**Background**
Police bomb-disposal teams need a remotely driven tracked robot with an arm, so that no one has to walk up to a suspect object in a car, a flat or a field. It travels in a van and works from there by radio or tether.

**Goals**
- Vehicle at most 1,000 mm long and 750 mm wide; turns on the spot in a 1,200 mm corridor.
- Operator's view from at least 1,300 mm above the floor; at most 1,250 mm high in the van.
- Arm reaches 1,100 mm beyond the front of the vehicle and lifts 5 kg there.
- Gripper opens to 110 mm and presses with 150 N.
- Drives at 1.4 m/s, climbs a 15° van ramp and a 130 mm kerb, and pushes through scrub 500 mm high.
- Runs 3 hours on a 48 V supply; charges without being opened.
- Mass 90 kg, so that four people can lift it.

**Constraints**
- Rain, mud, -10 to 40 °C.
- No cable outside the arm, where it could catch a trip wire.
- An emergency stop on the vehicle to ISO 13850 that doesn't depend on software; power loss must not let the arm drop.
- The teams' tools clamp to 25 mm series T-slot profile; they need 350 mm of it on the deck.
- 40 robots a year. Cost to build about €25,000 each; at most €10,000 for tooling in all.
- The maker is a small sheet-metal and machining shop. It has no moulds or press tools, and its brake can't fold a channel deeper than it is wide.

**Design reasoning**

**A long arm on a short vehicle**

Two demands pull against each other. The robot has to turn in a corridor, which wants a short footprint, and hold 5 kg far ahead of itself, which wants a long one. I start there.

The arm's turret goes 300 mm ahead of the middle. With links of 572 and 520 mm and a hand of 320 mm to the load, the arm reaches 1,412 mm from the turret, which is 300 + 1,412 - 441 = 1,271 mm beyond the tracks. A turret in the middle would balance better but reach only 971 mm, short of the 1,100.

Scrub and kerbs decide the tracks. A low, flat track would end about 270 mm up, and scrub above that would meet the deck. I carry the belt over a third wheel whose axle is 613 mm high. The front run then leans back at about 54° and moves downward, so it presses scrub under. The front axle is 150 mm high, so a 130 mm kerb still meets the belt below it.

The road wheels, 356 mm apart, and small rollers between them press the belt to the ground, with the tracks 510 mm apart. That short ground run makes turning easy, and it is also what limits the arm. I estimate the empty robot's centre of mass, arm stretched, at 90 mm ahead of the middle. With the load it moves to (103 × 90 + 5 × 1,712) / 108 = 165 mm, and the front road wheels are at 178. The road wheels could move out by only 3 mm before they touch the end wheels at full spring travel, so I put battery and track motors at the tail and hollow out the front shafts. The computer enforces a load chart from the joint angles, the weighed load and an inclinometer.

Each side has two sprung rockers. With nearly all the weight on the front pair, one rocker carries about 530 N at a lever of 56 mm, and its strut works at 39 mm: 530 × 56 / 39 = 761 N. The struts are preloaded to 800 N, so the vehicle hardly sags as the arm goes out.

**Driving it**

On a 15° ramp, 103 kg need about 262 N, plus some 100 N of rolling drag. At 1.6 m/s that is near 580 W, so I fit a 500 W gearmotor on each side. At 30 N m and a belt radius of 101 mm, two give 594 N. One motor per axle would put two more of them in the bow and the bill. Instead a roller chain takes the drive from the rear wheel to the front one, and both sets of nylon teeth share the belt's pull. The top wheel hangs on a sprung slider that tensions the belt. Its liners are 78 mm apart against a pull 63 mm off the rods, so it slides without locking.

The road wheels are aluminium on steel bearing rings, pressed 0.02 mm tight. Warming from 20 to 40 °C takes 11.5e-6 × 32 × 20 = 0.007 mm of that, and a ring at its small limit 0.011. That leaves 0.002, so the bores must be matched to their rings, or bonded, to hold in summer.

**Torque, joint by joint**

The shoulder carries 5 × 9.81 × 1.412 = 69 N m from the load and, by my estimate, 81 from the arm: 150 N m. A size 32 strain wave reducer of 160:1 may carry 151 on average, and 261 for starting. That is no margin, but the unit is 112 mm across and leaves only 7 mm to the inside of the turret's cover. If the list of weights puts the arm above 82 N m, a larger unit and a wider cover must follow. A 200 W motor drives it through a 5:1 belt; moving the load at 15°/s takes only 39 W.

The elbow needs about 71 of its 75 N m, which hangs on the same list; above 75 it must go up a size too. The wrist needs 16 N m for the load and a few more for the hand, out of 30. Both use one layout in two sizes: a frameless motor on a hollow shaft, a brake, and a strain wave unit with its own crossed roller bearing.

The turret only swings the arm sideways, so cost decides there: a stock 60:1 worm gearbox, sealed and filled with oil, under a crossed roller ring that carries the tipping load. Its play is the price.

The links are drawn 6061 tubes of 50 mm. The upper one has a 2 mm wall: 150 N m over 3,480 mm³ is 43 MPa, and at most about three times that, 130, at its locating hole inside the socket, against a yield of some 240. The forearm lies 72 mm to one side, so that it can fold back by 150° beside the upper arm's socket, and the wrist brings the hand back to within 20.5 mm of the middle.

**Fingers that stay parallel**

Simple pivoted jaws would stand in a V of about 27° at 110 mm and push round things out. I use parallelogram fingers, worked by one screw. For 200 N at each pad, nearly shut, the screw must pull 2 × 200 × 91 / 19.6 = 1,860 N. A greased M12 thread asks roughly 2.6 N m for that; the gearmotor gives 3.9. The thread locks itself, so the grip holds without power.

**Seeing over the arm**

A fixed mast of the height I want wouldn't go in the van. A self-locking actuator lifts the camera head by 450 mm on an inner tube that slides in acetal.

**No cable outside**

Every arm joint is hollow. The turret's leads run down its shaft to a slip ring, and those of elbow and wrist lie free in sleeves and tubes, so a turn spreads over half a metre. The roll axis turns endlessly through a second slip ring. To keep the bundle thin, the drivers of elbow, wrist, roll and gripper sit in the turret and the arm on a common bus. One board design serves six axes, which suits the cost aim.

The side cameras sit on hollow arms, and their leads run through these and the post caps into the posts. Beside a solid arm each lead would lie free for about 120 mm. On these arms the cameras stand on end, so the computer has to turn their pictures upright.

The stop button cuts the servo drives' torque and brake supply, both buses and the main contactor with no software in between. Shoulder, elbow, wrist and roll all have power-off brakes.

**What 40 a year and no moulds ask for**

The hull is 4 mm 5052 sheet with an 8 mm rim, laser-cut, bent and TIG-welded; floor and both ends are one piece. Bearing seats and joints are turned or milled. One moulding tool for the turret's cover could take the whole tooling budget, so cover, camera shells and jaws are printed in nylon powder. The wrist box would be a channel deeper than wide, so its floor is a separate plate. Lids lie on foam of 1.5 mm, squeezed to 1 mm against stops.

**Putting it together**

Hull, axles and chains come first, then the track frames. The belt goes on slack, and the top wheel is hung into it last; a belt is changed the same way. Decks, mast and turret follow. Elbow, wrist and gripper are built on the bench and clamped to the tubes. The block that holds the forearm's guard rod is glued to the wrist's socket and screwed as well, as glue alone may let go. Electronics and battery go in through the hatch, which can't open until the tool rails are off. I accept that, since charging is through a socket in the rear wall.

**Check**

- Size: met, 882 × 678 mm over tracks and posts.
- Corridor: the vehicle sweeps 1,072 mm; to be tested with the arm folded.
- View: met, the lens stays above 1,460 mm. Van height: met, 1,110 mm with the mast down and the arm folded.
- Reach: met, 1,271 mm at shoulder height.
- 5 kg at 1,100 mm: missed in normal work. The load chart allows 5 kg to 1,170 mm from the turret, which is 1,029 mm beyond the tracks. Further out it goes only in creep, with the tracks braked and the hull level within 1°. At full stretch 13 mm remain before it tips. Rockers, end wheels and hull ends must go 50 mm further out at front and rear: that leaves 63 mm, or about 40 once weight taken out around the middle brings it to 90 kg. The load chart stops at 40, so the list of weights must first confirm the centre of mass; the vehicle grows to 982 mm, sweeps 1,156 mm, reaches 50 mm less far ahead and gains some 3 kg.
- Gripper: opening met, 130 mm; 200 N by calculation, to be tested.
- Speed: met by calculation, 1.6 m/s. Ramp: the pull suffices; tipping to be tested. Kerb and scrub: to be tested; scrub between the tracks still meets the lamp bar, so a sloping guard there must press it under.
- Three hours: 960 Wh allow 320 W on average; to be tested. Charging closed: met, by the rear socket, but the cells mustn't be charged below 0 °C: the pack needs a heater, or the buyer must confirm that it charges in the warm.
- Mass: missed, about 103 kg. A list of weights, piece by piece, has to find the 13 kg, and the 3 that the longer vehicle adds, in the arm first, as weight lost at the tail brings tipping nearer. Both handles are at the front; two more must go on at the rear.
- Rain, mud, heat and cold: to be tested.
- Cables: met, on the arm and at the side cameras. Stop: wired as asked; to be tested to the standard, which also wants yellow behind the red button, where the box is grey. Power loss: the elbow's brake holds 1 × 160 = 160 N m against 71; the shoulder's is to be tested.
- Tool rails: met, two of 420 mm.
- Cost: not costed. The worm gearbox, the common driver board and the printed shells serve it; a priced parts list must show the €25,000.
- Tooling: not shown. The belt with its 61 lugs must come from a stock mould, or a new one be quoted within the €10,000.

Other weak spots: the shoulder's brake sits on the motor, behind the belt, so a torn belt could let the arm drop, and chains and sprockets run without a guard. The brake must move to the reducer's input shaft, with 1.5 N m: 1.5 × 160 = 240 N m against 150; the printed cover leaves only 10 mm beside the pulley there, so it must bulge over the brake. A sheet-metal guard must enclose each chain and its sprockets; its shape has to leave room for the chain's lifters, which can raise the upper run by 36 mm, and let their screws be reached.

Open, and not yet in the model that follows:
- Before release: tipping, arm brake, chain guards, reducer margins, road wheel fits, scrub guard, cold charging, yellow at the stop, belt mould, priced parts list.
- Before four people lift it: the weight, rear handles.

design.py (build123d, millimetres) builds the pieces and their assembly, and ends with product, the parts list, where each made piece names the folder of its shop programs. Its other words: bodies: what moves as one, the first standing still; joins: how the copies of a body hold; joints: a tree, each at 0 in the pose drawn; flexible: thin and springy; stops: copies that meet at the end of a range; loops: pins that close a linkage; couples: gears, screws, belts and cables; rolls: how it runs on the floor; springs: their two ends; cables: drawn only; order: each copy with the way it comes from, and how far; show: about six seconds of the product at work; along: threaded on before the wire is fixed; yearly: how many are made in a year; spec: the ratings, loads, sizes and flows of such a product; drives: what moves each axis; tools: tool points with their payload. Part 1 of 6:

FILE: design.py
"""Tracked bomb-disposal robot: two triangular tracks, a five-axis arm with a parallel gripper, and a lifting camera mast."""
import math
from collections import defaultdict
from functools import cache
from typing import NamedTuple

from build123d import *


# ---------------------------------------------------------------- hull (x forward, y to the left; _Y sizes count from the middle)
HULL_X, HULL_Y, WALL, BEND_R = 398, 185, 4, 5
FLOOR, FLOOR_X, CHINE, HULL_TOP = 90, 348, 150, 278
RIM_T, GASKET_GAP, GASKET_T, DECK_T = 8, 1, 1.5, 3  # shim rings at the screws keep the gap
SHIM_D = {3: 6, 5: 10, 6: 12, 10: 16, 16: 22}  # DIN 988
HATCH_X, HATCH_Y, SEAM, HATCH_LAND = (-326, -246, 188), (-82, 109), 0.5, 12
DECK = HULL_TOP + RIM_T + GASKET_GAP + DECK_T
INSIDE_Y = HULL_Y - WALL
NOSE_L, NOSE_H, NOSE_MITRE, NOSE_WALL = 30, 62, 40, 6
LAMP_Z, LAMP_D, LAMPS_Y = 249, 17, [s * (79 + 22 * k) for s in (-1, 1) for k in range(4)]
NOSE_CAMERA_Y, NOSE_CAMERA_D = -41, 22
NOSE_SCREWS = [(y, z) for y in (-120, 0, 120) for z in (231, 268)]
NOSE_CABLES_Y = (NOSE_CAMERA_Y, LAMPS_Y[-1])
EYE_Y, EYE_Z, EYE_R, EYE_D, EYE_OUT, EYE_THREAD = 131, 182, 16, 8, 14, 22
SOCKETS_Y, SOCKET_Z, SOCKET_D = (20, 70), 235, 20  # tether and charger
DECK_SCREWS = [(-385 + 77 * k, s * 175) for s in (-1, 1) for k in range(11)] + [(-387, 100), (387, -80), (387, 80)]
HANDLE_X, HANDLE_L, HANDLE_Y, HANDLE_H, HANDLE_D, HANDLE_R = 211, 158, 162.5, 62, 10, 18
RAIL_X0, RAIL_L, RAIL_Y, RAIL_A = -290, 420, 63, 25
BRACKET_W, BRACKET_H, BRACKET_T, BRACKET_L, BRACKET_SCREW = 45, 32, 4, 160, (27, 35)
GUSSETS_Y, GUSSET_T = [s * (RAIL_Y + k * 13) for s in (-1, 1) for k in (-1, 1)], 3
BRACKET_SCREWS = [(x, s * BRACKET_SCREW[1]) for x in (RAIL_X0 - BRACKET_SCREW[0], RAIL_X0 + RAIL_L + BRACKET_SCREW[0]) for s in (-1, 1)]
SWITCH_AT, PANEL_D = (-270, 133), 22
RADIO_AT, RADIO_BOX, STOP_Y = (-367, 4), (58, 112, 82), 21
RADIO_SCREWS, RADIO_BOX_SCREWS = [(0, -30), (0, 30)], [(x, y) for x in (-4, 22) for y in (-49, 49)]
STUB_AT = (-378, -72)
RADIO_LEADS, STOP_LEAD = 20, (20.5, STOP_Y)  # holes in the deck

# ---------------------------------------------------------------- tracks
TRACK_Y, TRACK_W, BELT_T, CLEAT_H, LUG_H, LUG_W = 255, 100, 8, 12, 18, 30
RUN = BELT_T + CLEAT_H  # height of the belt's inside on the floor
CHAIN_Y, CHAIN_PITCH, CHAIN_LINKS, SPROCKET_TEETH, SPROCKET_W = 197, 9.525, 158, 22, 5.2  # ISO 606 06B-1
END_X, END_Z, END_R = (CHAIN_LINKS - SPROCKET_TEETH) * CHAIN_PITCH / 4, 150, 97
ROAD_X, ROAD_R, ROAD_W = 178, 42, 20
ROAD_Z = RUN + ROAD_R
POST_X, TOP_Z, TOP_R, TOP_W, TOP_Y = -11, 613, 98, 77, 215
TRACK_WHEELS = [(-ROAD_X, ROAD_Z, ROAD_R), (ROAD_X, ROAD_Z, ROAD_R), (END_X, END_Z, END_R), (POST_X, TOP_Z, TOP_R), (-END_X, END_Z, END_R)]
TEETH, TOOTH_GAP, DRUM_BORE, FACE_CIRCLE, DISC_T, WEB_T, WHEEL_Y, WHEEL_GAP = 16, (88, 12), 142, 154, 4, 6, 212, 76
HUB_Y, HUB_D, HUB_SPIGOT, HUB_CIRCLE, HUB_FLANGE, CAP_T = 208.5, 60, 36, 48, 13, 4
WHEEL_FACE = WHEEL_Y + WEB_T + WHEEL_GAP + DISC_T
SHAFT_D, KEY_W, KEY_H, KEY_SEAT, KEY_TOP = 25, 8, 7, 4, 15.8  # DIN 6885 A 8 x 7
WHEEL_KEY, DRIVE_KEY, STUB_L = (98, 70), (-15, 22), 30  # middle and length
IDLER_BORE = (12, 125)  # diameter and depth: the front shafts are hollow, to keep weight off the bow
HOUSING_Y, HOUSING_D, HOUSING_SPIGOT, HOUSING_CIRCLE, COVER_T = 133, 76, 48, 62, 8
SPROCKET_R = CHAIN_PITCH / 2 / math.sin(math.pi / SPROCKET_TEETH)
SHOE_X, SHOE_Z, SHOE_PITCH = 76, 204, 20
LIFTER_X, LIFTER_Z, LIFTER_PITCH, LIFTER_TRAVEL, LIFTER_T, CLINCH_D = 213, 166, 14, 36, 18, 8  # chain tensioners
FRAME_RAIL, RAIL_WALL, PLATE_T, PLATE_Y, FRAME_GAP = (300, 40, 25), 2, 6, 210, 77
OUTER_Y = PLATE_Y + PLATE_T + FRAME_GAP
MID_Y = PLATE_Y + PLATE_T + FRAME_GAP / 2
PIVOT_X, TIE_X, SPACER_D, BUSH_D, BUSH_L = 122, 78, 16, 20, 20
RAIL_BOLTS = (-PIVOT_X, -TIE_X, TIE_X, PIVOT_X)
STRUT_FOOT, STRUT_EYE, ROCKER_T, ROCKER_SWING = (59, 187), (188, 191), 12, 16
STRUT_L = math.dist(STRUT_FOOT, STRUT_EYE)
COIL_FROM, COIL_L = 48, 58
ROLLER_D, ROLLER_Z = 19, RUN + 9.5
ROLLERS = [(x, ROLLER_Z) for x in (-71, -23, 0, 23, 71)] + [(-93, 43), (93, 43)]
STRIP_SCREWS, BAR_BOLTS = [(-47, 30), (47, 30)], [(-30, 106), (30, 106)]
POST_FOOT, POST_STEP, POST_TOP, POST_SCREWS = 116, 350, 495, [(x, z) for x in (-22, 22) for z in (132, 180)]
ROD_X, ROD_Y, ROD_D, ROD_FOOT, ROD_TOP, ROD_THREAD = 17, 318, 12, 477, 664, 50
ADJUSTER_Z, SEAT_T, SLIDER_LOW, SLIDER_HIGH, SLIDER_T, SPRING_POCKET, TOP_TRAVEL = 509, 3, 30, 25, 30, 12, 14
GUIDE_D, GUIDE_LOW, GUIDE_FLANGE, LINER_D, LINER_L = 17, 68, 2, 14, 15  # the slider's guide tubes, inside the springs
SEAT_Z = ADJUSTER_Z + 10.8
TOP_SPRING_L = TOP_Z - SLIDER_LOW + SPRING_POCKET - SEAT_Z - SEAT_T
SPOKES, SPOKE_R = 16, 62
ROAD_PRESS, TOP_PRESS = 0.02, 0.024  # on the outer rings of road and top wheels, which turn under the load: tight to about 70 C

# ---------------------------------------------------------------- inside the hull
# Pack and track motors lie at the tail, against the arm's weight; the load chart stands with the tool point.
BATTERY_X, BATTERY, BATTERY_PLUG = -195, (150, 280, 140), (16, 105, 14)
CRADLE_T, CRADLE_PLAY, CUSHION_T, CUSHION_GAP, CUSHION_PITCH = 10, 0.5, 3, 2, 100
STRAPS_X, STRAP_W, STRAP_T, STRAP_SCREW_Y = (-212, -145), 30, 2, 153
TRAY_X, TRAY, MOUNT_H, MOUNTS = 50, (250, 300, 2), 15, [(x, y) for x in (-112, 112) for y in (-50, 50)]
DRIVES_AT, DRIVE_PITCH = [(-40, -130), (-40, -92), (-40, -54)], 96
COMPUTER_AT, COMPUTER_PITCH, CONTACTOR_AT, CONTACTOR_PITCH = (-62, 106), 90, (75, -112), 40
FUSES_AT, FUSES_PITCH, CHOPPER_AT, CHOPPER_PITCH = (75, -52), 46, (-80, 228), 96
INCLINOMETER_AT, INCLINOMETER, INCLINOMETER_PITCH = (104, 116), (36, 36, 16), 26
POWER_AT, POWER_BOARD, POWER_HOLES = (-45, 12), (100, 80), (90, 70)
POWER_PLUGS = {"supply": (41, -12), "stop": (-41, -14), "radio": (-41, 0), "mast": (-41, 15), "computer": (-18, 33), "lamps": (6, 33), "hull": (28, 33), "arm": (41, 12), "drives": (-22, -34)}
DRIVER_PLUGS = {"in": (0, -21), "out": (0, 21), "motor": (-21, 0), "encoder": (21, 0), "read head": (18, 11)}
TRAY_DRIVERS, DRIVER_BOARD, DRIVER_HOLES, BOARD_T = [(55, 112), (55, 45)], 52, 44, 1.6

# ---------------------------------------------------------------- arm, and its pose
TURRET_X, SHOULDER_Z, UPPER_L, FORE_L, FORE_Y, ROLL_Y = 300, 480, 572, 520, 72, -20.5
TURRET_TURN, UPPER_RISE, ELBOW_BEND, WRIST_BEND = -15, 39.5, 79.5, 40.5
PLINTH_X, PLINTH_Y, PLINTH_H, PLINTH_WALL, PLINTH_SIDE = (-110, 112), 155, 42, 5, 4
PLINTH_SCREWS = [(x, s * 143) for x in (-42, 18, 78) for s in (-1, 1)]
RING_IN, RING_OUT, RING_H, RING_CIRCLES, RING_RELIEF = 55, 120, 15, (65, 105), (90, 2)  # crossed roller ring RU85
WORM_Y, WORM_Z, WORM_R, WORM_TEETH, WORM_FACE, WORM_PILOT, WORM_CIRCLE = 50, -42.5, 11, 60, -80, 70, 85  # worm gearbox NMRV 050
STEM_END, STEM_BORE, STEM_FLANGE, STEM_CIRCLE, STEM_KEY = -76, 14, 8, 40, (-36, 70)  # the turret's hollow shaft
ROTARY_D, ROTARY_L, ROTARY_FLANGE, ROTARY_CIRCLE, ROTARY_PLATE = 45, 70, (64, 5), 55, (82, 6)  # the turret's slip ring, its flange and its plate
TABLE_Z, TABLE_T, TABLE_D = 341, 8, 213.6
DOME_Z, DOME_D, DOME_R, DOME_WALL, SLOT_W, SLOT_Z = 334, 220, 66, 3, 62, 424
CHEEK_T, DRIVE_CHEEK_Y, IDLE_CHEEK_Y, CHEEK_SCREWS = 10, -73.5, 35, (-42, -24, 24, 42)
MOTOR_AT, MOTOR_PITCH, MOTOR_SHIFT, PULLEY_TEETH, BELT_PITCH = (-30, -95.7), 47, 1.5, (16, 80), 3  # belt HTD 354-3M-9
MOTOR_PLUG = (2, 38)  # the shoulder motor's plug: its cable's height over the shaft, and its mouth from the motor's face
CHEEK_BOARD_AT, CHEEK_WINDOW, EAR_H, EAR_SCREWS, FILLER_SCREWS = (0, -85), (35, -95), 13, (-67, -57, 57, 67), [(-38, -60), (38, -60)]
SPIGOT_D, SLEEVE_HEAD, TRUNNION_SEAL = 20, 22, (38, 48, 4)  # the reducers' outputs centre what they carry
HUB_W, TRUNNION_D = 61, 35
DRUM_D, SOCKET_OD, SOCKET_L, SOCKET_FLOOR, SOCKET_PITCH, SOCKET_CROSS, TUBE_D, TUBE_WALL, FORE_WALL = 92, 56, 64, 11, 24, 46, 50, 2, 1.5
SOCKET_PINS, PIN_D, PIN_DEPTH = (-18, 18), 8, 10  # they take the shoulder's torque
LUG_OUT, LUG_SCREW = 14.5, 9.5  # a slit collar's lug and its screw, from the tube
PINCH_D, PINCH_W, PINCH_FROM, PINCH_X, PINCH_SCREWS, PINCH_SEAT, SLIT = 74, 16, 16, 31, (22, 34, 46, 58), 27, 3  # the sockets' clamp lugs
ELBOW_Y, ELBOW_SEAM, CUP_END, CUP_FLOOR, BOARD_LIFT = 18, 21, 84, 47, 8
WRIST_Y, WRIST_FACE, WRIST_PLATE, WRIST_BOSS = 45, 3, 11, 36
JOINT_END, STATOR_Z, PLATE_Z, BRAKE_Z, SHAFT_END, SLEEVE_END = -54, (-24, -7), (-32, -25), -40, -42.5, -45.5
BEARING_BORE, ROTOR_FLAT, SLEEVE_D, BRAKE_CIRCLE, CABLE_WAY = 17, 7.9, 12, 50, 12
COLLAR_X, COLLAR_T, GUARD_OUT, GUARD_D = 240, 14, 35, 6


class Reducer(NamedTuple):
    d: float
    length: float
    circle: float
    screw: float
    out_d: float
    out_circle: float
    out_screw: float
    out_places: tuple


class Joint(NamedTuple):
    """A joint with a frameless motor. z runs along its axis from the reducer's input face toward the output."""
    d: float
    lip: float
    stator: float
    room: float
    plate_circle: float
    cap_circle: float
    screw: float
    socket_z: float
    sleeve_to: float
    way_z: tuple
    sunk: float
    reducer: Reducer


EIGHT = tuple(range(0, 360, 45))
SIZE_32 = Reducer(112, 43, 100, 5, 86, 57, 8, (45, 90, 135, 225, 270, 315))
SIZE_25 = Reducer(85, 37, 75, 4, 64, 42, 6, EIGHT)
SIZE_20 = Reducer(70, 30, 62, 3, 53, 34, 4, EIGHT)
ELBOW = Joint(DRUM_D, ELBOW_SEAM, 64, 76, 70, 84, 3, -ELBOW_Y, CUP_FLOOR, (-38, -18), 0, SIZE_25)
WRIST = Joint(74, 2, 43, 56, 48, 65, 2.5, WRIST_Y - FORE_Y, WRIST_BOSS, (-42, -18), 2.7, SIZE_20)

# ---------------------------------------------------------------- wrist and gripper (u runs from the wrist axis toward the fingertips)
BOX_U, BOX_Y, BOX_V, SKIN_T = (-123, 73), (-83, 42), 42.5, 1.5
BOX_IN = BOX_V - SKIN_T
CORNER_A, CORNER_X = 8, BOX_Y[0] + SKIN_T + 4 - ROLL_Y
CORNERS = [(CORNER_X, s * (BOX_IN - CORNER_A / 2)) for s in (-1, 1)]
CHEEK_EDGE = WRIST_Y - (WRIST_FACE + WRIST_PLATE) / 2
SIDE_SCREWS_U, LEG_SCREWS_U, UNDER_SCREWS_U, BASE_SCREWS_V = (-100, -25, 34), (-105, -45, 40), (-107, -42, 22), (-26, 0, 26)
BASE_U, BASE_BOSS, BEARINGS_U = (51, 63), 39.5, (41, 62)
ROLL_COVER_D, ROLL_COVER_U, ROLL_COVER_CIRCLE, SPINDLE_CLIP = 68, 68.5, 58, (33, 1.6, 1.5, 3.9)  # DIN 471: the groove's diameter and width, the ring's thickness and width
GEAR_MODULE, GEAR_TEETH, PINION_TEETH, GEAR_U, GEAR_W, BACKLASH = 1, 50, 25, 29, 10, 0.08
GEAR_KEY, GEAR_KEY_SEAT, GEAR_KEY_TOP, PINION_PIN = 4, 2.5, 19.6, 3  # DIN 6885 A 4 x 4
PINION_X = -GEAR_MODULE * (GEAR_TEETH + PINION_TEETH) / 2
MOTOR_PLATE_U, MOTOR_PLATE_T, PILLARS = 14, 6, [(x, s * y) for x, y in ((-51, 22), (-21, 32)) for s in (-1, 1)]
SHELF_U, SHELF_T, SHELF_SCREWS, SHELF_BOARDS = -72, 2, [(-84, -10), (-84, 10)], (-33, 21)
SPINDLE_U, SPINDLE_D, SPINDLE_WEB, FLANGE_U, FLANGE_D = 20, 35, (50, 54), 69, 70
PALM_U, PALM_T, WINDOW_U, WINDOW_Y, PALM_SCREWS = (75, 129), 34, (81, 114), 39, (46, 26)
DOWEL_D, DOWEL_SEAT, DOWEL_PITCH = 5, 4.97, 56  # pressed into the spindle, they centre the palm
OUTER_PIVOT, INNER_PIVOT, LINK_L, LINK_T, LINK_R, LINK_V = (92.5, 48), (121, 15), 95, 8, 8, 17.5
CRANK_R, CRANK_LAG, SPREAD, SHUT = 20, 29, 27, 17
PIVOT_D, FINGER_T, JAW_T, FINGER_L, PAD_T, PAD_L, CROSSHEAD_H, CROSSHEAD_T = 6, 4, 20, 157, 1.5, 28, 13, 26
KNUCKLE_PLAY = 0.4  # at each washer: links and finger plates keep their rolled faces, and the stack strays 0.6
JAW_SCREWS = [(66 + 17 * k, -56) for k in range(4)]
LEAD_D, LEAD = 12, 1.75
CAMERA_W, CAMERA_AT, CAMERA_TILT, CAMERA_SCREWS = 76, (8, 62), 9.5, [(u, y) for u in (-2, 18) for y in (-16, 16)]

# ---------------------------------------------------------------- mast and antennas
MAST_AT, MAST_D, MAST_WALL, MAST_TOP, INNER_D, INNER_FOOT, LIFT, LIFT_X = (-345, -120), 48, 2.5, 932, 38, 820, 450, 49
FOOT_H, FOOT_SOCKET, FOOT_SCREWS = 36, 28, [(x, y) for x in (22, 76) for y in (-29, 29)]
LIFT_D, LIFT_ROD, LIFT_SCREWS = 36, 24, [(x, y) for x in (-12, 14) for y in (-13, 13)]
SUMP_D, SUMP_X, SUMP_FLOOR, DRAIN_D, DRAIN_Z = 6, -18, 2, 4, 4.5  # rain in the mast tube leaves the foot toward the tail
CABLE_HOLE, LIFT_LEAD = 24, (70, 0)  # holes for cables
MAST_CABLES, TURRET_CABLES = {3: (-7, 0), 2: (7.5, 0)}, {7: (2.6, -2.2), 4: (1.2, 4.6), 2: (5.3, 2.6)}  # diameter and place in their seals
CLAMPS_Z, CLAMP_H, TIE_Z = (479, 686, 756, 774), 18, 894
TUBE_PLAY, SLIDE_PLAY = 0.3, 0.5  # on drawn tube, which strays 0.2: where it is bonded or clamped, and where it slides
YOKE_Z, YOKE_H, NECK_H = MAST_TOP + LIFT, 24, 32
HEAD_Z, HEAD_A, HEAD_H, SHELL, TILT_Z, TILT_DOWN = YOKE_Z + YOKE_H + NECK_H + 2, 70, 111, 3, 65, 40
PAN_CIRCLE, TILT_SCREWS, TILT_D, TILT_SEAL, TILT_BOSS = 47, (30, 36), 12, (18, 3), 1.5
POD_L, POD_H, CAMERA_POD_W, LAMP_POD_W, POD_GAP, POD_HUB = 92, 60, 70, 54, 2, 12
POD_LAMPS = [(-10.5, 38), (10.5, 17)]  # downward, and out along the tilt axis
AERIAL_AT, AERIAL_D, AERIAL_FOOT, AERIAL_CAP, AERIAL_TOP = (-366, 158), 22, 36, (694, 718), 970
SIDE_ARM_Y, SIDE_ARM_Z, SIDE_ARM_D, SIDE_ARM_L, SIDE_FLANGE_T, SIDE_CAMERA_PITCH = 15, 7, 10, 118, 4, 18

# ---------------------------------------------------------------- screws
PITCH = {2.5: 0.45, 3: 0.5, 4: 0.7, 5: 0.8, 6: 1, 8: 1.25, 10: 1.5, 12: 1.75, 16: 2}
CORE = {2.5: 2.05, 3: 2.5, 4: 3.3, 5: 4.2, 6: 5, 8: 6.8, 10: 8.5, 12: 10.2, 16: 14}
CLEAR = {2.5: 2.9, 3: 3.4, 4: 4.5, 5: 5.5, 6: 6.6, 8: 9, 10: 11}
CAP_HEAD = {2.5: 4.5, 3: 5.5, 4: 7, 5: 8.5, 6: 10, 8: 13, 10: 16}
COUNTERBORE = {2.5: 5.5}  # DIN 974-1
BUTTON_HEAD = {2.5: 4.7, 3: 5.7, 4: 7.6, 5: 9.5, 6: 10.5, 8: 14, 10: 17.5}
HEX_KEY = {2.5: 2, 3: 2.5, 4: 3, 5: 4, 6: 5, 8: 6, 10: 8}
PILOT = 2.3  # for the tapping screws in PA12
X, Y, Z = Vector(1, 0, 0), Vector(0, 1, 0), Vector(0, 0, 1)
LOW = (Align.CENTER, Align.CENTER, Align.MIN)
CUT = Mode.SUBTRACT


# ================================================================ sketches and features that many pieces share
def polar(r, degrees, x=0, y=0):
    return x + r * math.cos(math.radians(degrees)), y + r * math.sin(math.radians(degrees))


def ring(d, angles):
    return [polar(d / 2, a) for a in angles]


def grid(dx, dy=None, at=(0, 0)):
    return [(at[0] + i * dx / 2, at[1] + j * (dx if dy is None else dy) / 2) for i in (-1, 1) for j in (-1, 1)]


def moved(points, by):
    return [(x + by[0], y + by[1]) for x, y in points]


def level(points, z):
    return [(x, y, z) for x, y in points]


def outline(*corners):
    """A sketch through corners (x, y), or (x, y, radius) where one is rounded."""
    area = sum(a[0] * b[1] - b[0] * a[1] for a, b in zip(corners, corners[1:] + corners[:1]))
    with BuildSketch() as s:
        Polygon(*[c[:2] for c in corners[::1 if area > 0 else -1]], align=None)
        for c in corners:
            if len(c) == 3 and c[2]:
                fillet(s.vertices().sort_by_distance((*c[:2], 0))[0], c[2])
    return s.sketch


def both_sides(*corners, axis=0):
    """The corners, and their mirror images back to the start."""
    return outline(*corners, *[tuple(-v if k == axis else v for k, v in enumerate(c)) for c in corners[::-1]])


def normals(circles):
    """For a band laid counter-clockwise round circles (x, y, r): the outward direction of each straight, in degrees."""
    return [math.degrees(math.atan2(b[1] - a[1], b[0] - a[0]) - math.acos((a[2] - b[2]) / math.dist(a[:2], b[:2]))) for a, b in zip(circles, [*circles[1:], circles[0]])]


def wrap(*circles):
    """The sketch inside such a band; a negative radius makes a hollow."""
    ways = normals(circles)
    with BuildSketch() as s:
        with BuildLine():
            for k, (x, y, r) in enumerate(circles):
                before, after, (nx, ny, nr) = ways[k - 1], ways[k], circles[(k + 1) % len(circles)]
                turn = (after - before) % 360 if r > 0 else -((before - after) % 360)
                if r:
                    ThreePointArc(*[polar(r, before + turn * f, x, y) for f in (0, 0.5, 1)])
                Line(polar(r, after, x, y), polar(nr, after, nx, ny))
        make_face()
    return s.sketch


def band(circles, inner, outer):
    with BuildSketch() as s:
        add(wrap(*[(x, y, r + outer) for x, y, r in circles]))
        add(wrap(*[(x, y, r + inner) for x, y, r in circles]), mode=CUT)
    return s.sketch


def rectangle(x0, x1, y0, y1, r=0):
    return outline((x0, y0, r), (x1, y0, r), (x1, y1, r), (x0, y1, r))


def prism(sketch, z0, z1, mode=Mode.ADD, on=Plane.XY):
    extrude(on.offset(z0) * sketch, amount=z1 - z0, dir=on.z_dir, mode=mode)


def block(x0, x1, y0, y1, z0, z1, r=0, mode=Mode.ADD):
    prism(rectangle(x0, x1, y0, y1, r), z0, z1, mode)


def boss(d, z0, z1, at=((0, 0),), mode=Mode.ADD):
    with Locations(*level(at, z0)):
        Cylinder(d / 2, z1 - z0, align=LOW, mode=mode)


def bore(d, z0, z1, at=((0, 0),)):
    boss(d, z0, z1, at, CUT)


def turned(*corners, edge=0.5):
    """Revolves corners (r, z) about Z. Each square outside edge is chamfered by edge, or by a corner's third number."""
    turn = sum(a[0] * b[1] - b[0] * a[1] for a, b in zip(corners, corners[1:] + corners[:1]))
    points = []
    for k, c in enumerate(corners):
        here, size = Vector(*c[:2]), c[2] if len(c) == 3 else edge
        back, on = Vector(*corners[k - 1][:2]) - here, Vector(*corners[(k + 1) % len(corners)][:2]) - here
        square = abs(back.dot(on)) < 1e-6 and on.cross(back).Z * turn > 0
        if square and c[0] and size and (len(c) == 3 or min(back.length, on.length) >= 2.5 * size):
            points += [here + back.normalized() * size, here + on.normalized() * size]
        else:
            points.append(here)
    revolve(Plane.XZ * outline(*[(p.X, p.Y) for p in points]), Axis.Z)


def drill(d, at, along, depth, mode=CUT):
    with Locations(*[Plane(p, z_dir=along).location for p in at]):
        Cylinder(d / 2, depth, align=LOW, mode=mode)


def tap(m, at, along, depth, blind=True):
    """Tapped holes; a blind one is drilled two pitches deeper."""
    drill(m, at, along, depth)
    if blind:
        drill(CORE[m], at, along, depth + 2 * PITCH[m])


def lead_in(d, at, along, size=0.5):
    with Locations(*[Plane(p, z_dir=along).location for p in at]):
        Cone(d / 2 + size, d / 2, size, align=LOW, mode=CUT)


def countersink(m, at, along, depth):
    """For ISO 10642 heads."""
    drill(CLEAR[m], at, along, depth)
    lead_in(CLEAR[m], at, along, 1.12 * m - CLEAR[m] / 2)


def plate(sketch, t, *holes):
    """A flat piece with round holes, each kind given as (diameter, places)."""
    with BuildPart() as p:
        prism(sketch, 0, t)
        for d, at in holes:
            bore(d, 0, t, at)
    return p.part


def disc(d):
    with BuildSketch() as s:
        Circle(d / 2)
    return s.sketch


def tube(d, inside, length, z0=0):
    with BuildPart() as p:
        boss(d, z0, z0 + length)
        bore(inside, z0, z0 + length)
    return p.part


def bush(d, inside, length, edge=0.5):
    with BuildPart() as p:
        turned((inside / 2, 0), (d / 2, 0), (d / 2, length), (inside / 2, length), edge=edge)
    return p.part


def folded(corners, t, r):
    """The section of a sheet bent to inside radius r; corners run along one face, and the metal lies to their left."""
    points = [Vector(*c) for c in corners]
    ways = [(b - a).normalized() for a, b in zip(points, points[1:])]
    lefts = [Vector(-w.Y, w.X) for w in ways]
    near, far = [corners[0]], [tuple(points[0] + lefts[0] * t)[:2]]
    for k, p in enumerate(points[1:-1]):
        left_turn = ways[k].cross(ways[k + 1]).Z > 0
        q = p + (lefts[k] + lefts[k + 1]) * (t / (1 + lefts[k].dot(lefts[k + 1])))
        near.append((p.X, p.Y, r + t * left_turn))
        far.append((q.X, q.Y, r + t * (not left_turn)))
    return outline(*near, corners[-1], tuple(points[-1] + lefts[-1] * t)[:2], *far[::-1])


def keyed(z0, z1):
    """Keyway of a hub on the wheel shafts, toward +x."""
    block(0, KEY_TOP, -KEY_W / 2, KEY_W / 2, z0, z1, mode=CUT)


def gear(teeth):
    """Involute spur teeth of 20 degrees, one of them on +x."""
    pitch = GEAR_MODULE * teeth / 2
    base, root, tip = pitch * math.cos(math.radians(20)), pitch - 1.25 * GEAR_MODULE, pitch + GEAR_MODULE
    involute = lambda r: math.tan(math.acos(min(base / r, 1))) - math.acos(min(base / r, 1))
    half = lambda r: math.degrees(math.pi / 2 / teeth - BACKLASH / 2 / pitch + involute(pitch) - involute(r))
    with BuildSketch() as s:
        with BuildLine():
            for k in range(teeth):
                a, start = 360 * k / teeth, max(base, root + 0.3)
                flank = lambda side: [polar(r, a + side * half(r)) for r in (start, pitch, tip)]
                foot = half(start) + math.degrees(0.12 / root)
                Line(polar(root, a - foot), flank(-1)[0])
                ThreePointArc(*flank(-1))
                Line(flank(-1)[2], flank(1)[2])
                ThreePointArc(*flank(1)[::-1])
                Polyline(flank(1)[0], polar(root, a + foot), polar(root, a + 360 / teeth - foot))
        make_face()
    return s.sketch


# ================================================================ standard parts
def hex_socket(across, top, depth):
    with BuildSketch() as s:
        RegularPolygon(across / 2, 6, major_radius=False)
    prism(s.sketch, top - depth, top, CUT)


@cache
def make_cap_screw(m, length):  # ISO 4762
    with BuildPart() as p:
        turned((0, -length), (m / 2, -length, 0.1 * m), (m / 2, 0), (CAP_HEAD[m] / 2, 0, 0), (CAP_HEAD[m] / 2, m, 0.1 * m), (0, m))
        hex_socket(HEX_KEY[m], m, 0.55 * m)
    return p.part


@cache
def make_button_screw(m, length):  # ISO 7380
    r, h = BUTTON_HEAD[m] / 2, 0.55 * m
    with BuildPart() as p:
        turned((0, -length), (m / 2, -length, 0.1 * m), (m / 2, 0), (r, 0, 0), (r, 0.15 * h), (0.9 * r, 0.4 * h), (0.42 * r, h), (0, h))
        hex_socket(0.6 * m, h, 0.7 * h)
    return p.part


@cache
def make_flat_screw(m, length):  # ISO 10642
    with BuildPart() as p:
        turned((0, -length), (m / 2, -length, 0.1 * m), (m / 2, -0.62 * m), (1.12 * m, 0), (0, 0))
        hex_socket(0.6 * m, 0, 0.44 * m)
    return p.part


@cache
def make_set_screw(m, length):  # ISO 4026
    with BuildPart() as p:
        turned((0, -length), (m / 2, -length, 0.12 * m), (m / 2, 0, 0), (0, 0))
        hex_socket(m / 2, 0, 0.45 * m)
    return p.part


def make_tapping_screw(length):
    with BuildPart() as p:
        turned((0, -length), (0.3, -length), (1.45, 2.3 - length), (1.45, 0), (2.75, 0, 0), (2.75, 1.4), (1.8, 2.4), (0, 2.4))
    return p.part


def make_nut(m, across, height, insert=0):
    with BuildPart() as p:
        with BuildSketch():
            RegularPolygon(across / 2, 6, major_radius=False)
        extrude(amount=height)
        if insert:
            boss(0.94 * across, height, height + insert)
        bore(m, 0, height + insert)
    return p.part


def make_clinch_nut():
    with BuildPart() as p:
        turned((2.5, 0.2 - WALL), (CLINCH_D / 2, 0.2 - WALL), (CLINCH_D / 2, 0), (5.5, 0), (5.5, 7), (2.5, 7), edge=0.3)
    return p.part


def make_dowel():  # ISO 8734
    with BuildPart() as p:
        turned((0, 0), (DOWEL_D / 2, 0), (DOWEL_D / 2, 10), (0, 10), edge=0.4)
    return p.part


def make_clip():  # DIN 6799, 5
    with BuildPart() as p:
        boss(11, 0, 0.7)
        bore(5, 0, 0.7)
        prism(outline((0, -2.05), (3, -2.05), (6, -3.2), (6, 3.2), (3, 2.05), (0, 2.05)), 0, 0.7, CUT)
    return p.part


BEARINGS = {"3001": (12, 17.1, 28, 12), "7001": (12, 17.1, 28, 8), "6004": (20, 27, 42, 12), "6005": (25, 32, 47, 12), "6201": (12, 18.4, 32, 10), "6803": (17, 19.9, 26, 5),
            "6807": (35, 39, 47, 7), "6807 pair": (35, 39, 47, 21)}  # bore, over the inner ring, outside, width


def make_inner_ring(size):
    inside, over, _, width = BEARINGS[size]
    return tube(over, inside, width)


def make_outer_ring(size):
    _, over, outside, width = BEARINGS[size]
    return tube(outside, over + 0.2, width)


def make_key(length, w=KEY_W, h=KEY_H):  # DIN 6885 A; it lies along z and stands on x = 0
    with BuildPart() as p:
        prism(wrap((0, (w - length) / 2, w / 2), (0, (length - w) / 2, w / 2)), 0, h, on=Plane.YZ)
    return p.part


CIRCLIPS = {32: (33.7, 1.3, 1.2, 3.2), 42: (44.5, 1.85, 1.75, 4.1)}  # DIN 472: the groove's diameter and width, the ring's thickness and width


def make_circlip(size):
    groove, _, t, width = CIRCLIPS[size]
    with BuildPart() as p:
        add(tube(groove, groove - 2 * width, t))
        block(0, groove, -size / 6, size / 6, 0, t, mode=CUT)
    return p.part


def make_spring_pin(d, length):  # ISO 8752
    return tube(d, 0.6 * d, length)


def make_cable_seal(cables):  # a rubber plug; the hole squeezes the wall round each cable by a fifth
    return plate(disc(CABLE_HOLE + 1.6), 6, *[(d, [at]) for d, at in cables.items()])


def make_o_ring(inside, cord):
    with BuildPart() as p:
        Torus((inside + cord) / 2, cord / 2)
    return p.part


# ================================================================ hull
BELLY = [(-HULL_X, HULL_TOP), (-HULL_X, CHINE), (-FLOOR_X, FLOOR), (FLOOR_X, FLOOR), (HULL_X, CHINE), (HULL_X, HULL_TOP)]
HOUSING_HOLES = ring(HOUSING_CIRCLE, range(45, 360, 90))
EYE_HOLES = [(s * EYE_Y, EYE_Z + k * EYE_R) for s in (-1, 1) for k in (-1, 1)]
STRAP_HOLES = [(x, s * STRAP_SCREW_Y) for x in STRAPS_X for s in (-1, 1)]
HANDLE_FEET = [(HANDLE_X + k * HANDLE_L, s * HANDLE_Y) for s in (-1, 1) for k in (0, 1)]
AERIAL_FEET = [(AERIAL_AT[0], s * AERIAL_AT[1]) for s in (-1, 1)]
SHOE_HOLES = [(-SHOE_PITCH / 2, 0), (SHOE_PITCH / 2, 0)]
LIFTER_HOLES = [(end * LIFTER_X + k * LIFTER_PITCH / 2, LIFTER_Z) for end in (-1, 1) for k in (-1, 1)]
RIM_M5 = DECK_SCREWS + BRACKET_SCREWS + moved(FOOT_SCREWS, MAST_AT)
RIM_M6 = moved(PLINTH_SCREWS, (TURRET_X, 0))
SHIMS = {5: RIM_M5, 6: RIM_M6, 10: [STUB_AT], 16: AERIAL_FEET}
LIFT_HOLE = moved([LIFT_LEAD], MAST_AT)
RIM_WAYS = (12, HANDLE_FEET), (CABLE_HOLE, [MAST_AT]), (16, LIFT_HOLE), (34, [SWITCH_AT])


def make_side_plate():
    """Drawn as seen from the side: y is the height."""
    axles = [(-END_X, END_Z), (END_X, END_Z)]
    return plate(outline(BELLY[0], *[(*c, BEND_R + WALL) for c in BELLY[1:-1]], BELLY[-1]), WALL, (HOUSING_SPIGOT + 0.5, axles), (CLEAR[5], [p for a in axles for p in moved(HOUSING_HOLES, a)]),
                 (CLEAR[8], [(x, END_Z) for x in RAIL_BOLTS]), (CLEAR[5], moved(SHOE_HOLES, (SHOE_X, SHOE_Z))), (CLINCH_D, LIFTER_HOLES))


def make_belly():
    with BuildPart() as p:
        prism(folded(BELLY, WALL, BEND_R), -INSIDE_Y, INSIDE_Y, on=Plane.XZ)
        for d, at in ((CLEAR[5], NOSE_SCREWS), (12, [(y, LAMP_Z) for y in NOSE_CABLES_Y]), (CLEAR[8], EYE_HOLES)):
            drill(d, [(HULL_X, y, z) for y, z in at], -X, WALL)
        drill(SOCKET_D + 0.4, [(-HULL_X, y, SOCKET_Z) for y in SOCKETS_Y], X, WALL)
        drill(CLEAR[4], [(-HULL_X, y, z) for y, z in moved(pair(CHOPPER_PITCH), CHOPPER_AT)], X, WALL)
        bore(CLEAR[5], FLOOR, FLOOR + WALL, STRAP_HOLES + moved(MOUNTS, (TRAY_X, 0)))
    return p.part


def turret_opening():  # under the plinth
    return rectangle(TURRET_X - 103, TURRET_X + 72, -128, 128, 8)


def rim_outline():
    back, front, right, left = HATCH_X[1] + HATCH_LAND, HATCH_X[2] - HATCH_LAND, HATCH_Y[0] + HATCH_LAND, HATCH_Y[1] - HATCH_LAND
    opening = [(-295, right), (back, right), (back, -162), (front, -162), (front, -50), (140, -50), (140, 50), (front, 50), (front, 162), (back, 162), (back, left), (-295, left)]
    with BuildSketch() as s:
        add(rectangle(-HULL_X, HULL_X, -HULL_Y, HULL_Y))
        add(outline(*[(*c, 8) for c in opening]), mode=CUT)
        add(turret_opening(), mode=CUT)
        add(rectangle(-377, -336, -56, 130, 6), mode=CUT)
    return s.sketch


def make_rim():
    return plate(rim_outline(), RIM_T, *SHIMS.items(), *RIM_WAYS)


def make_gasket():  # closed-cell EPDM, squeezed by a third
    return plate(rim_outline(), GASKET_T, *[(SHIM_D[m], at) for m, at in SHIMS.items()], *RIM_WAYS)


def make_shim(m):
    return tube(SHIM_D[m], m + 0.1, GASKET_GAP)


NOSE_Y = HULL_Y - NOSE_L * math.tan(math.radians(NOSE_MITRE))


def make_front_deck():
    with BuildSketch() as s:
        add(both_sides((HATCH_X[2] + SEAM, -HULL_Y), (HULL_X, -HULL_Y), (HULL_X + NOSE_L, -NOSE_Y), axis=1))
        add(turret_opening(), mode=CUT)
    return plate(s.sketch, DECK_T, (CLEAR[5], RIM_M5), (CLEAR[6], RIM_M6 + HANDLE_FEET))


def hatch_edge(gap):
    """The seam round the mast and the main switch, from right to left."""
    (tongue, back, _), (right, left) = HATCH_X, HATCH_Y
    return [(back - gap, -HULL_Y), (back - gap, right - gap, 6 - gap), (tongue - gap, right - gap, 6 + gap), (tongue - gap, left + gap, 6 + gap), (back - gap, left + gap, 6 - gap), (back - gap, HULL_Y)]


def make_hatch():
    """Battery and electronics come out here, with arm and mast in place."""
    return plate(outline(*hatch_edge(0), (HATCH_X[2], HULL_Y), (HATCH_X[2], -HULL_Y)), DECK_T, (CLEAR[5], RIM_M5))


def make_rear_deck():
    return plate(outline(*hatch_edge(SEAM), (-HULL_X, HULL_Y, 3), (-HULL_X, -HULL_Y, 3)), DECK_T, (CLEAR[5], RIM_M5), (CABLE_HOLE, [MAST_AT]), (12, LIFT_HOLE), (17, AERIAL_FEET), (11, [STUB_AT]),
                 (PANEL_D + 0.4, [SWITCH_AT]), (CLEAR[4], moved(RADIO_SCREWS, RADIO_AT)), (CLEAR[3], moved(RADIO_BOX_SCREWS, RADIO_AT)), (RADIO_LEADS, [RADIO_AT]), (7, moved([STOP_LEAD], RADIO_AT)))


NOSE_TOP = DECK - DECK_T


def nose_pocket():  # it leaves a rim, and a land at each screw
    return both_sides((156, -13, 7), (156, 34, 7), (128, 34, 7), (128, 12, 7), (112, 12, 7), (112, 34, 7), (8, 34, 7), (8, 12, 7))


def make_nose():
    """The lamp bar; x = 0 is its back, z = 0 the lamps' height."""
    with BuildPart() as p:
        prism(both_sides((0, -HULL_Y), (NOSE_L, -NOSE_Y), axis=1), NOSE_TOP - NOSE_H - LAMP_Z, NOSE_TOP - LAMP_Z)
        prism(nose_pocket(), 0, NOSE_L - NOSE_WALL, CUT, Plane.YZ)
        drill(LAMP_D, [(NOSE_L, y, 0) for y in LAMPS_Y], -X, NOSE_WALL)
        drill(NOSE_CAMERA_D, [(NOSE_L, NOSE_CAMERA_Y, 0)], -X, NOSE_WALL)
        tap(5, [(0, y, z - LAMP_Z) for y, z in NOSE_SCREWS], X, 10)
    return p.part


def make_insert_unit(d, length):
    """A lamp or bullet camera that is bonded into a bore, up to its bezel."""
    with BuildPart() as p:
        turned((0, -length), (d / 2 - 0.03, -length), (d / 2 - 0.03, 0), (d / 2 + 1, 0, 0), (d / 2 + 1, 1.5), (d / 2 - 2, 1.5, 0), (d / 2 - 2, 1), (0, 2))
    return p.part


def make_panel_unit(d, depth, *face):
    """A socket or switch with a threaded barrel; the panel's face is z = 0."""
    with BuildPart() as p:
        turned((0, -depth), (d / 2, -depth), (d / 2, 0), *face)
    return p.part


def rod_along(d, corners, r):
    with BuildPart() as p:
        with BuildLine():
            FilletPolyline(*corners, radius=r)
        with BuildSketch(Plane(corners[0], z_dir=Vector(corners[1]) - Vector(corners[0]))):
            Circle(d / 2)
        sweep()
    return p.part


def make_handle():
    with BuildPart() as p:
        add(rod_along(HANDLE_D, [(0, 0, 0), (0, 0, HANDLE_H), (HANDLE_L, 0, HANDLE_H), (HANDLE_L, 0, 0)], HANDLE_R))
        tap(6, [(0, 0, 0), (HANDLE_L, 0, 0)], Z, 13)
    return p.part


EYE_IN = 16  # how far the tow eye's legs reach behind the face that it stands on


def make_tow_eye():
    with BuildPart() as p:
        with BuildLine():
            Line((-EYE_R, 0, -EYE_IN), (-EYE_R, 0, EYE_OUT))
            ThreePointArc((-EYE_R, 0, EYE_OUT), (0, 0, EYE_OUT + EYE_R), (EYE_R, 0, EYE_OUT))
            Line((EYE_R, 0, EYE_OUT), (EYE_R, 0, -EYE_IN))
        with BuildSketch(Plane((-EYE_R, 0, -EYE_IN))):
            Circle(EYE_D / 2)
        sweep()
    return p.part


def rail_section():
    """T-slot profile of the 25 series."""
    a = RAIL_A / 2
    side = [(-a, -a), (-3.2, -a), (-3.2, 2 - a), (-7, 2 - a), (-7, 3.5 - a), (-3.2, -5.2), (3.2, -5.2), (7, 3.5 - a), (7, 2 - a), (3.2, 2 - a), (3.2, -a)]
    return [p for turn in (lambda x, y: (x, y), lambda x, y: (-y, x), lambda x, y: (-x, -y), lambda x, y: (y, -x)) for p in (turn(*q) for q in side)]


def make_deck_rail():
    with BuildPart() as p:
        prism(outline(*rail_section()), 0, RAIL_L)
        tap(6, [(0, 0, 0)], Z, 15)
        tap(6, [(0, 0, RAIL_L)], -Z, 15)
    return p.part


def make_rail_bracket():
    with BuildPart() as p:
        prism(outline((0, 0), (BRACKET_W, 0), (BRACKET_W, BRACKET_T), (BRACKET_T, BRACKET_T), (BRACKET_T, BRACKET_H), (0, BRACKET_H)), -BRACKET_L / 2, BRACKET_L / 2, on=Plane.XZ)
        bore(CLEAR[5], 0, BRACKET_T, [(BRACKET_SCREW[0], s * BRACKET_SCREW[1]) for s in (-1, 1)])
        drill(CLEAR[6], [(0, s * RAIL_Y, RAIL_A / 2) for s in (-1, 1)], X, BRACKET_T)
    return p.part


def make_bracket_gusset():
    """Stands in the bracket's corner; y is the height."""
    t, x, y = BRACKET_T, BRACKET_W - 2, BRACKET_H - 2
    return plate(outline((t, t), (x, t), (x, t + 3), (t + 3, y), (t, y)), GUSSET_T)


STOP_Z = RADIO_BOX[2] + 24


def make_radio_box():
    l, w, h = RADIO_BOX[0] / 2, RADIO_BOX[1] / 2, RADIO_BOX[2]
    with BuildPart() as p:
        block(-l, l, -w, w, 0, h, 4)
        block(-l, l, STOP_Y - 30, STOP_Y + 30, h, STOP_Z, 4)
        block(SHELL - l, l - SHELL, SHELL - w, w - SHELL, 0, h - SHELL, 2, CUT)
        block(SHELL - l, l - SHELL, STOP_Y - 27, STOP_Y + 27, h - SHELL, STOP_Z - SHELL, 2, CUT)
        boss(10, 0, 12, RADIO_BOX_SCREWS)
        bore(PILOT, 0, 9, RADIO_BOX_SCREWS)
        bore(PANEL_D + 0.4, STOP_Z - SHELL, STOP_Z, [(0, STOP_Y)])
    return p.part


def make_case(l, w, h, m, holes, fins=0):
    """A bought box of electronics, with tapped holes in its base."""
    with BuildPart() as p:
        block(-l / 2, l / 2, -w / 2, w / 2, 0, h, 2)
        for k in range(fins):
            y = (k + 1) * w / (fins + 1) - w / 2
            block(8 - l / 2, l / 2 - 8, y - 1.5, y + 1.5, h - 6, h, mode=CUT)
        bore(m, 0, 10, holes)
    return p.part


def pair(pitch):
    return [(-pitch / 2, 0), (pitch / 2, 0)]

def make_battery():  # with its plug and carrying handle
    (l, w, h), (x, y, high) = BATTERY, BATTERY_PLUG
    with BuildPart() as p:
        prism(rectangle(-w / 2, w / 2, 0, h, 4), -l / 2, l / 2, on=Plane.YZ)
        block(-l / 2, l / 2, -w / 2, w / 2, 0, h, 4, Mode.INTERSECT)
        block(x - 13, x + 13, y - 18, y + 18, h, h + high, 3)
        prism(folded([(-55, h), (-55, h + 22), (55, h + 22), (55, h)], 3, 8), 0, 20, on=Plane.YZ)
    return p.part


def make_battery_cradle():  # a frame round the pack's foot
    l, w = BATTERY[0] / 2 + CRADLE_PLAY, BATTERY[1] / 2 + CRADLE_PLAY
    with BuildSketch() as s:
        add(rectangle(-l - 10, l + 10, -STRAP_SCREW_Y - 9, STRAP_SCREW_Y + 9, 10))
        add(rectangle(-l, l, -w, w, 4), mode=CUT)
    return plate(s.sketch, CRADLE_T, (5, moved(STRAP_HOLES, (-BATTERY_X, 0))))


def make_battery_cushion():  # closed-cell EPDM under the pack; the straps squeeze it by a third
    return plate(rectangle(-15, 15, 8 - BATTERY[1] / 2, BATTERY[1] / 2 - 8, 3), CUSHION_T)


STRAP_Y, STRAP_H = BATTERY[1] / 2 + CRADLE_PLAY, CUSHION_GAP + BATTERY[2] - CRADLE_T
STRAP = [(-STRAP_SCREW_Y - 8, 0), (-STRAP_Y, 0), (-STRAP_Y, STRAP_H), (STRAP_Y, STRAP_H), (STRAP_Y, 0), (STRAP_SCREW_Y + 8, 0)]


def make_battery_strap():
    with BuildPart() as p:
        prism(folded(STRAP, STRAP_T, STRAP_T), -STRAP_W / 2, STRAP_W / 2, on=Plane.XZ)
        bore(CLEAR[5], 0, STRAP_T, pair(2 * STRAP_SCREW_Y))
    return p.part


TRAY_BOXES = [p for at, pitch in (*[(at, DRIVE_PITCH) for at in DRIVES_AT], (COMPUTER_AT, COMPUTER_PITCH), (CONTACTOR_AT, CONTACTOR_PITCH), (FUSES_AT, FUSES_PITCH), (INCLINOMETER_AT, INCLINOMETER_PITCH))
              for p in moved(pair(pitch), at)]
STANDOFF_D = 4.2


def make_tray():
    l, w, t = TRAY
    return plate(rectangle(-l / 2, l / 2, -w / 2, w / 2, 8), t, (CLEAR[5], MOUNTS), (CLEAR[4], TRAY_BOXES),
                 (STANDOFF_D, grid(*POWER_HOLES, POWER_AT) + [p for at in TRAY_DRIVERS for p in grid(DRIVER_HOLES, at=at)]))


def make_rubber_mount():
    with BuildPart() as p:
        boss(20, 0, MOUNT_H)
        bore(5, 0, 7)
        bore(5, MOUNT_H - 7, MOUNT_H)
    return p.part


def make_power_board():
    l, w = POWER_BOARD
    return plate(rectangle(-l / 2, l / 2, -w / 2, w / 2, 3), BOARD_T, (3.2, grid(*POWER_HOLES)))


def make_driver_board():
    a = DRIVER_BOARD / 2
    return plate(rectangle(-a, a, -a, a, 4), BOARD_T, (3.2, grid(DRIVER_HOLES)))


def make_board_spacer(length):
    """Hexagon spacer M3, male and female."""
    with BuildPart() as p:
        with BuildSketch():
            RegularPolygon(2.5, 6, major_radius=False)
        extrude(amount=length)
        boss(3, -6, 0)
        bore(3, length - 6, length)
    return p.part


# ================================================================ track drive
HOUSING_L = INSIDE_Y - HOUSING_Y
SHAFT_L = WHEEL_FACE - HOUSING_Y
GEARBOX_L, TRACK_MOTOR_L, TRACK_MOTOR_D = 56, 60, 100


def make_bearing_housing():  # for two 6005 and a seal 25 x 40 x 7
    with BuildPart() as p:
        r, s, end = HOUSING_D / 2, HOUSING_SPIGOT / 2, HOUSING_L
        turned((23.5, 0), (r, 0), (r, 10), (27.5, 10), (27.5, end - 10), (r, end - 10), (r, end), (s, end), (s, end + 7), (20, end + 7), (20, end - 1), (23.5, end - 1))
        bore(CLEAR[5], 0, HOUSING_L, HOUSING_HOLES)
    return p.part


def make_bearing_cover():
    return plate(disc(HOUSING_D), COVER_T, (38, [(0, 0)]), (5, HOUSING_HOLES))


def wheel_shaft(stub, keys):
    r = SHAFT_D / 2
    with BuildPart() as p:
        turned((0, -stub), (r, -stub), (r, 12), (15, 12), (15, HOUSING_L - 13), (r, HOUSING_L - 13), (r, SHAFT_L), (0, SHAFT_L))
        tap(10, [(0, 0, SHAFT_L)], -Z, 18)
        for z, length in keys:
            with Locations((r - KEY_SEAT, 0, z)):
                add(make_key(length), mode=CUT)
    return p.part


def make_drive_shaft():
    return wheel_shaft(STUB_L, [WHEEL_KEY, DRIVE_KEY])


def make_idler_shaft():
    with BuildPart() as p:
        add(wheel_shaft(0, [WHEEL_KEY]))
        bore(IDLER_BORE[0], 0, IDLER_BORE[1])
    return p.part


def make_track_motor():  # its face is z = 0
    with BuildPart() as p:
        boss(90, -GEARBOX_L, 0)
        boss(TRACK_MOTOR_D, -GEARBOX_L - TRACK_MOTOR_L, -GEARBOX_L)
        block(40, TRACK_MOTOR_D / 2 + 6, -15, 15, -GEARBOX_L - 45, -GEARBOX_L - 15, 3)
        bore(40.4, -40, 0)
        bore(5, -12, 0, HOUSING_HOLES)
    return p.part


def make_track_motor_output():
    with BuildPart() as p:
        boss(40, -39.8, -1)
        boss(32, -1, 0)
        bore(SHAFT_D + 0.02, -STUB_L, 0)
        keyed(-STUB_L, -1)
        block(0, 17, -KEY_W / 2, KEY_W / 2, -1, 0, mode=CUT)
    return p.part


SPROCKET_L = HUB_Y - CHAIN_Y + SPROCKET_W / 2


def make_sprocket():
    with BuildPart() as p:
        with BuildSketch():
            Circle(SPROCKET_R + 1.9)
            with PolarLocations(SPROCKET_R, SPROCKET_TEETH):
                Circle(3.25, mode=CUT)
        extrude(amount=SPROCKET_W)
        boss(42, 0, SPROCKET_L)
        bore(SHAFT_D + 0.02, 0, SPROCKET_L)
        keyed(0, SPROCKET_L)
        drill(5, [(0, 0, SPROCKET_L - 4.5)], -X, 22)
    return p.part


def make_chain():
    wheels = [(-END_X, 0, SPROCKET_R), (END_X, 0, SPROCKET_R)]
    count = int((END_X - 16) / CHAIN_PITCH)
    rollers = [(k * CHAIN_PITCH, s * SPROCKET_R) for s in (-1, 1) for k in range(-count, count + 1)]
    with BuildPart() as p:
        for z in (-5.3, 2.9):
            prism(band(wheels, -4.1, 4.1), z, z + 2.4)
        boss(6.35, -6.7, 6.7, rollers)
    return p.part


SHOE_H = SHOE_Z - END_Z - SPROCKET_R - 4.2


def make_chain_shoe():
    return plate(both_sides((20, -SHOE_H + 5, 3), (20, 10, 3)) + both_sides((10, -SHOE_H), (19, -SHOE_H + 5.5), (10, 0)), 20, (CLEAR[5], SHOE_HOLES))


def make_chain_lifter():
    """Slides up under the top run; a side's two take up 19 of slack, which is two links."""
    top = END_Z + SPROCKET_R - 4.15 - LIFTER_Z
    with BuildPart() as p:
        prism(both_sides((15, -LIFTER_TRAVEL - 8, 3), (15, top, 11)), 0, LIFTER_T)
        for x, _ in pair(LIFTER_PITCH):
            prism(wrap((x, 0, CLEAR[5] / 2), (x, -LIFTER_TRAVEL, CLEAR[5] / 2)), 0, LIFTER_T, CUT)
    return p.part


HUB_IN, HUB_L = WHEEL_Y + WEB_T - HUB_Y, WHEEL_FACE - HUB_Y - 0.2
HUB_OUTER_SCREWS, HUB_INNER_SCREWS = ring(HUB_CIRCLE, [a + 22.5 for a in EIGHT]), ring(HUB_CIRCLE, [a + 22.5 for a in EIGHT[::2]])
FACE_SCREWS = ring(FACE_CIRCLE, EIGHT)


def make_wheel_hub():
    r, s, z0, z1 = HUB_D / 2, HUB_SPIGOT / 2, HUB_IN, HUB_IN + WHEEL_GAP
    with BuildPart() as p:
        turned((SHAFT_D / 2, 0), (s, 0), (s, z0), (r, z0), (r, z0 + HUB_FLANGE), (20, z0 + HUB_FLANGE), (20, z1 - HUB_FLANGE), (r, z1 - HUB_FLANGE), (r, z1), (s, z1), (s, HUB_L), (SHAFT_D / 2, HUB_L))
        keyed(0, HUB_L)
        tap(5, level(HUB_OUTER_SCREWS, z1), -Z, HUB_FLANGE, blind=False)
        tap(5, level(HUB_INNER_SCREWS, z0), Z, HUB_FLANGE, blind=False)
    return p.part


def tooth_gap():
    middle, r = TOOTH_GAP
    return wrap((middle, 0, r), (END_R + 8, 0, r + 3.5))


def make_end_wheel():
    """A drum whose teeth take the belt's lugs; z = 0 is the face toward the hull."""
    top = WEB_T + WHEEL_GAP
    with BuildPart() as p:
        turned((HUB_SPIGOT / 2 + 0.1, 0), (END_R, 0), (END_R, top, 0), (DRUM_BORE / 2, top), (DRUM_BORE / 2, WEB_T), (HUB_SPIGOT / 2 + 0.1, WEB_T))
        with BuildSketch(Plane.XY.offset(WEB_T)):
            with PolarLocations(0, TEETH, 180 / TEETH):
                add(tooth_gap())
        extrude(amount=WHEEL_GAP, mode=CUT)
        bore(CLEAR[5], 0, WEB_T, HUB_INNER_SCREWS)
        bore(24, 0, WEB_T, ring(100, EIGHT))  # they let mud out
        tap(4, level(FACE_SCREWS, top), -Z, 14)
    return p.part


def make_wheel_disc():
    return plate(disc(2 * END_R), DISC_T, (HUB_SPIGOT + 0.3, [(0, 0)]), (CLEAR[5], HUB_OUTER_SCREWS), (CLEAR[4], FACE_SCREWS))


def make_hub_cap():
    return plate(disc(HUB_D + 2), CAP_T, (CLEAR[10], [(0, 0)]), (CLEAR[5], HUB_OUTER_SCREWS))
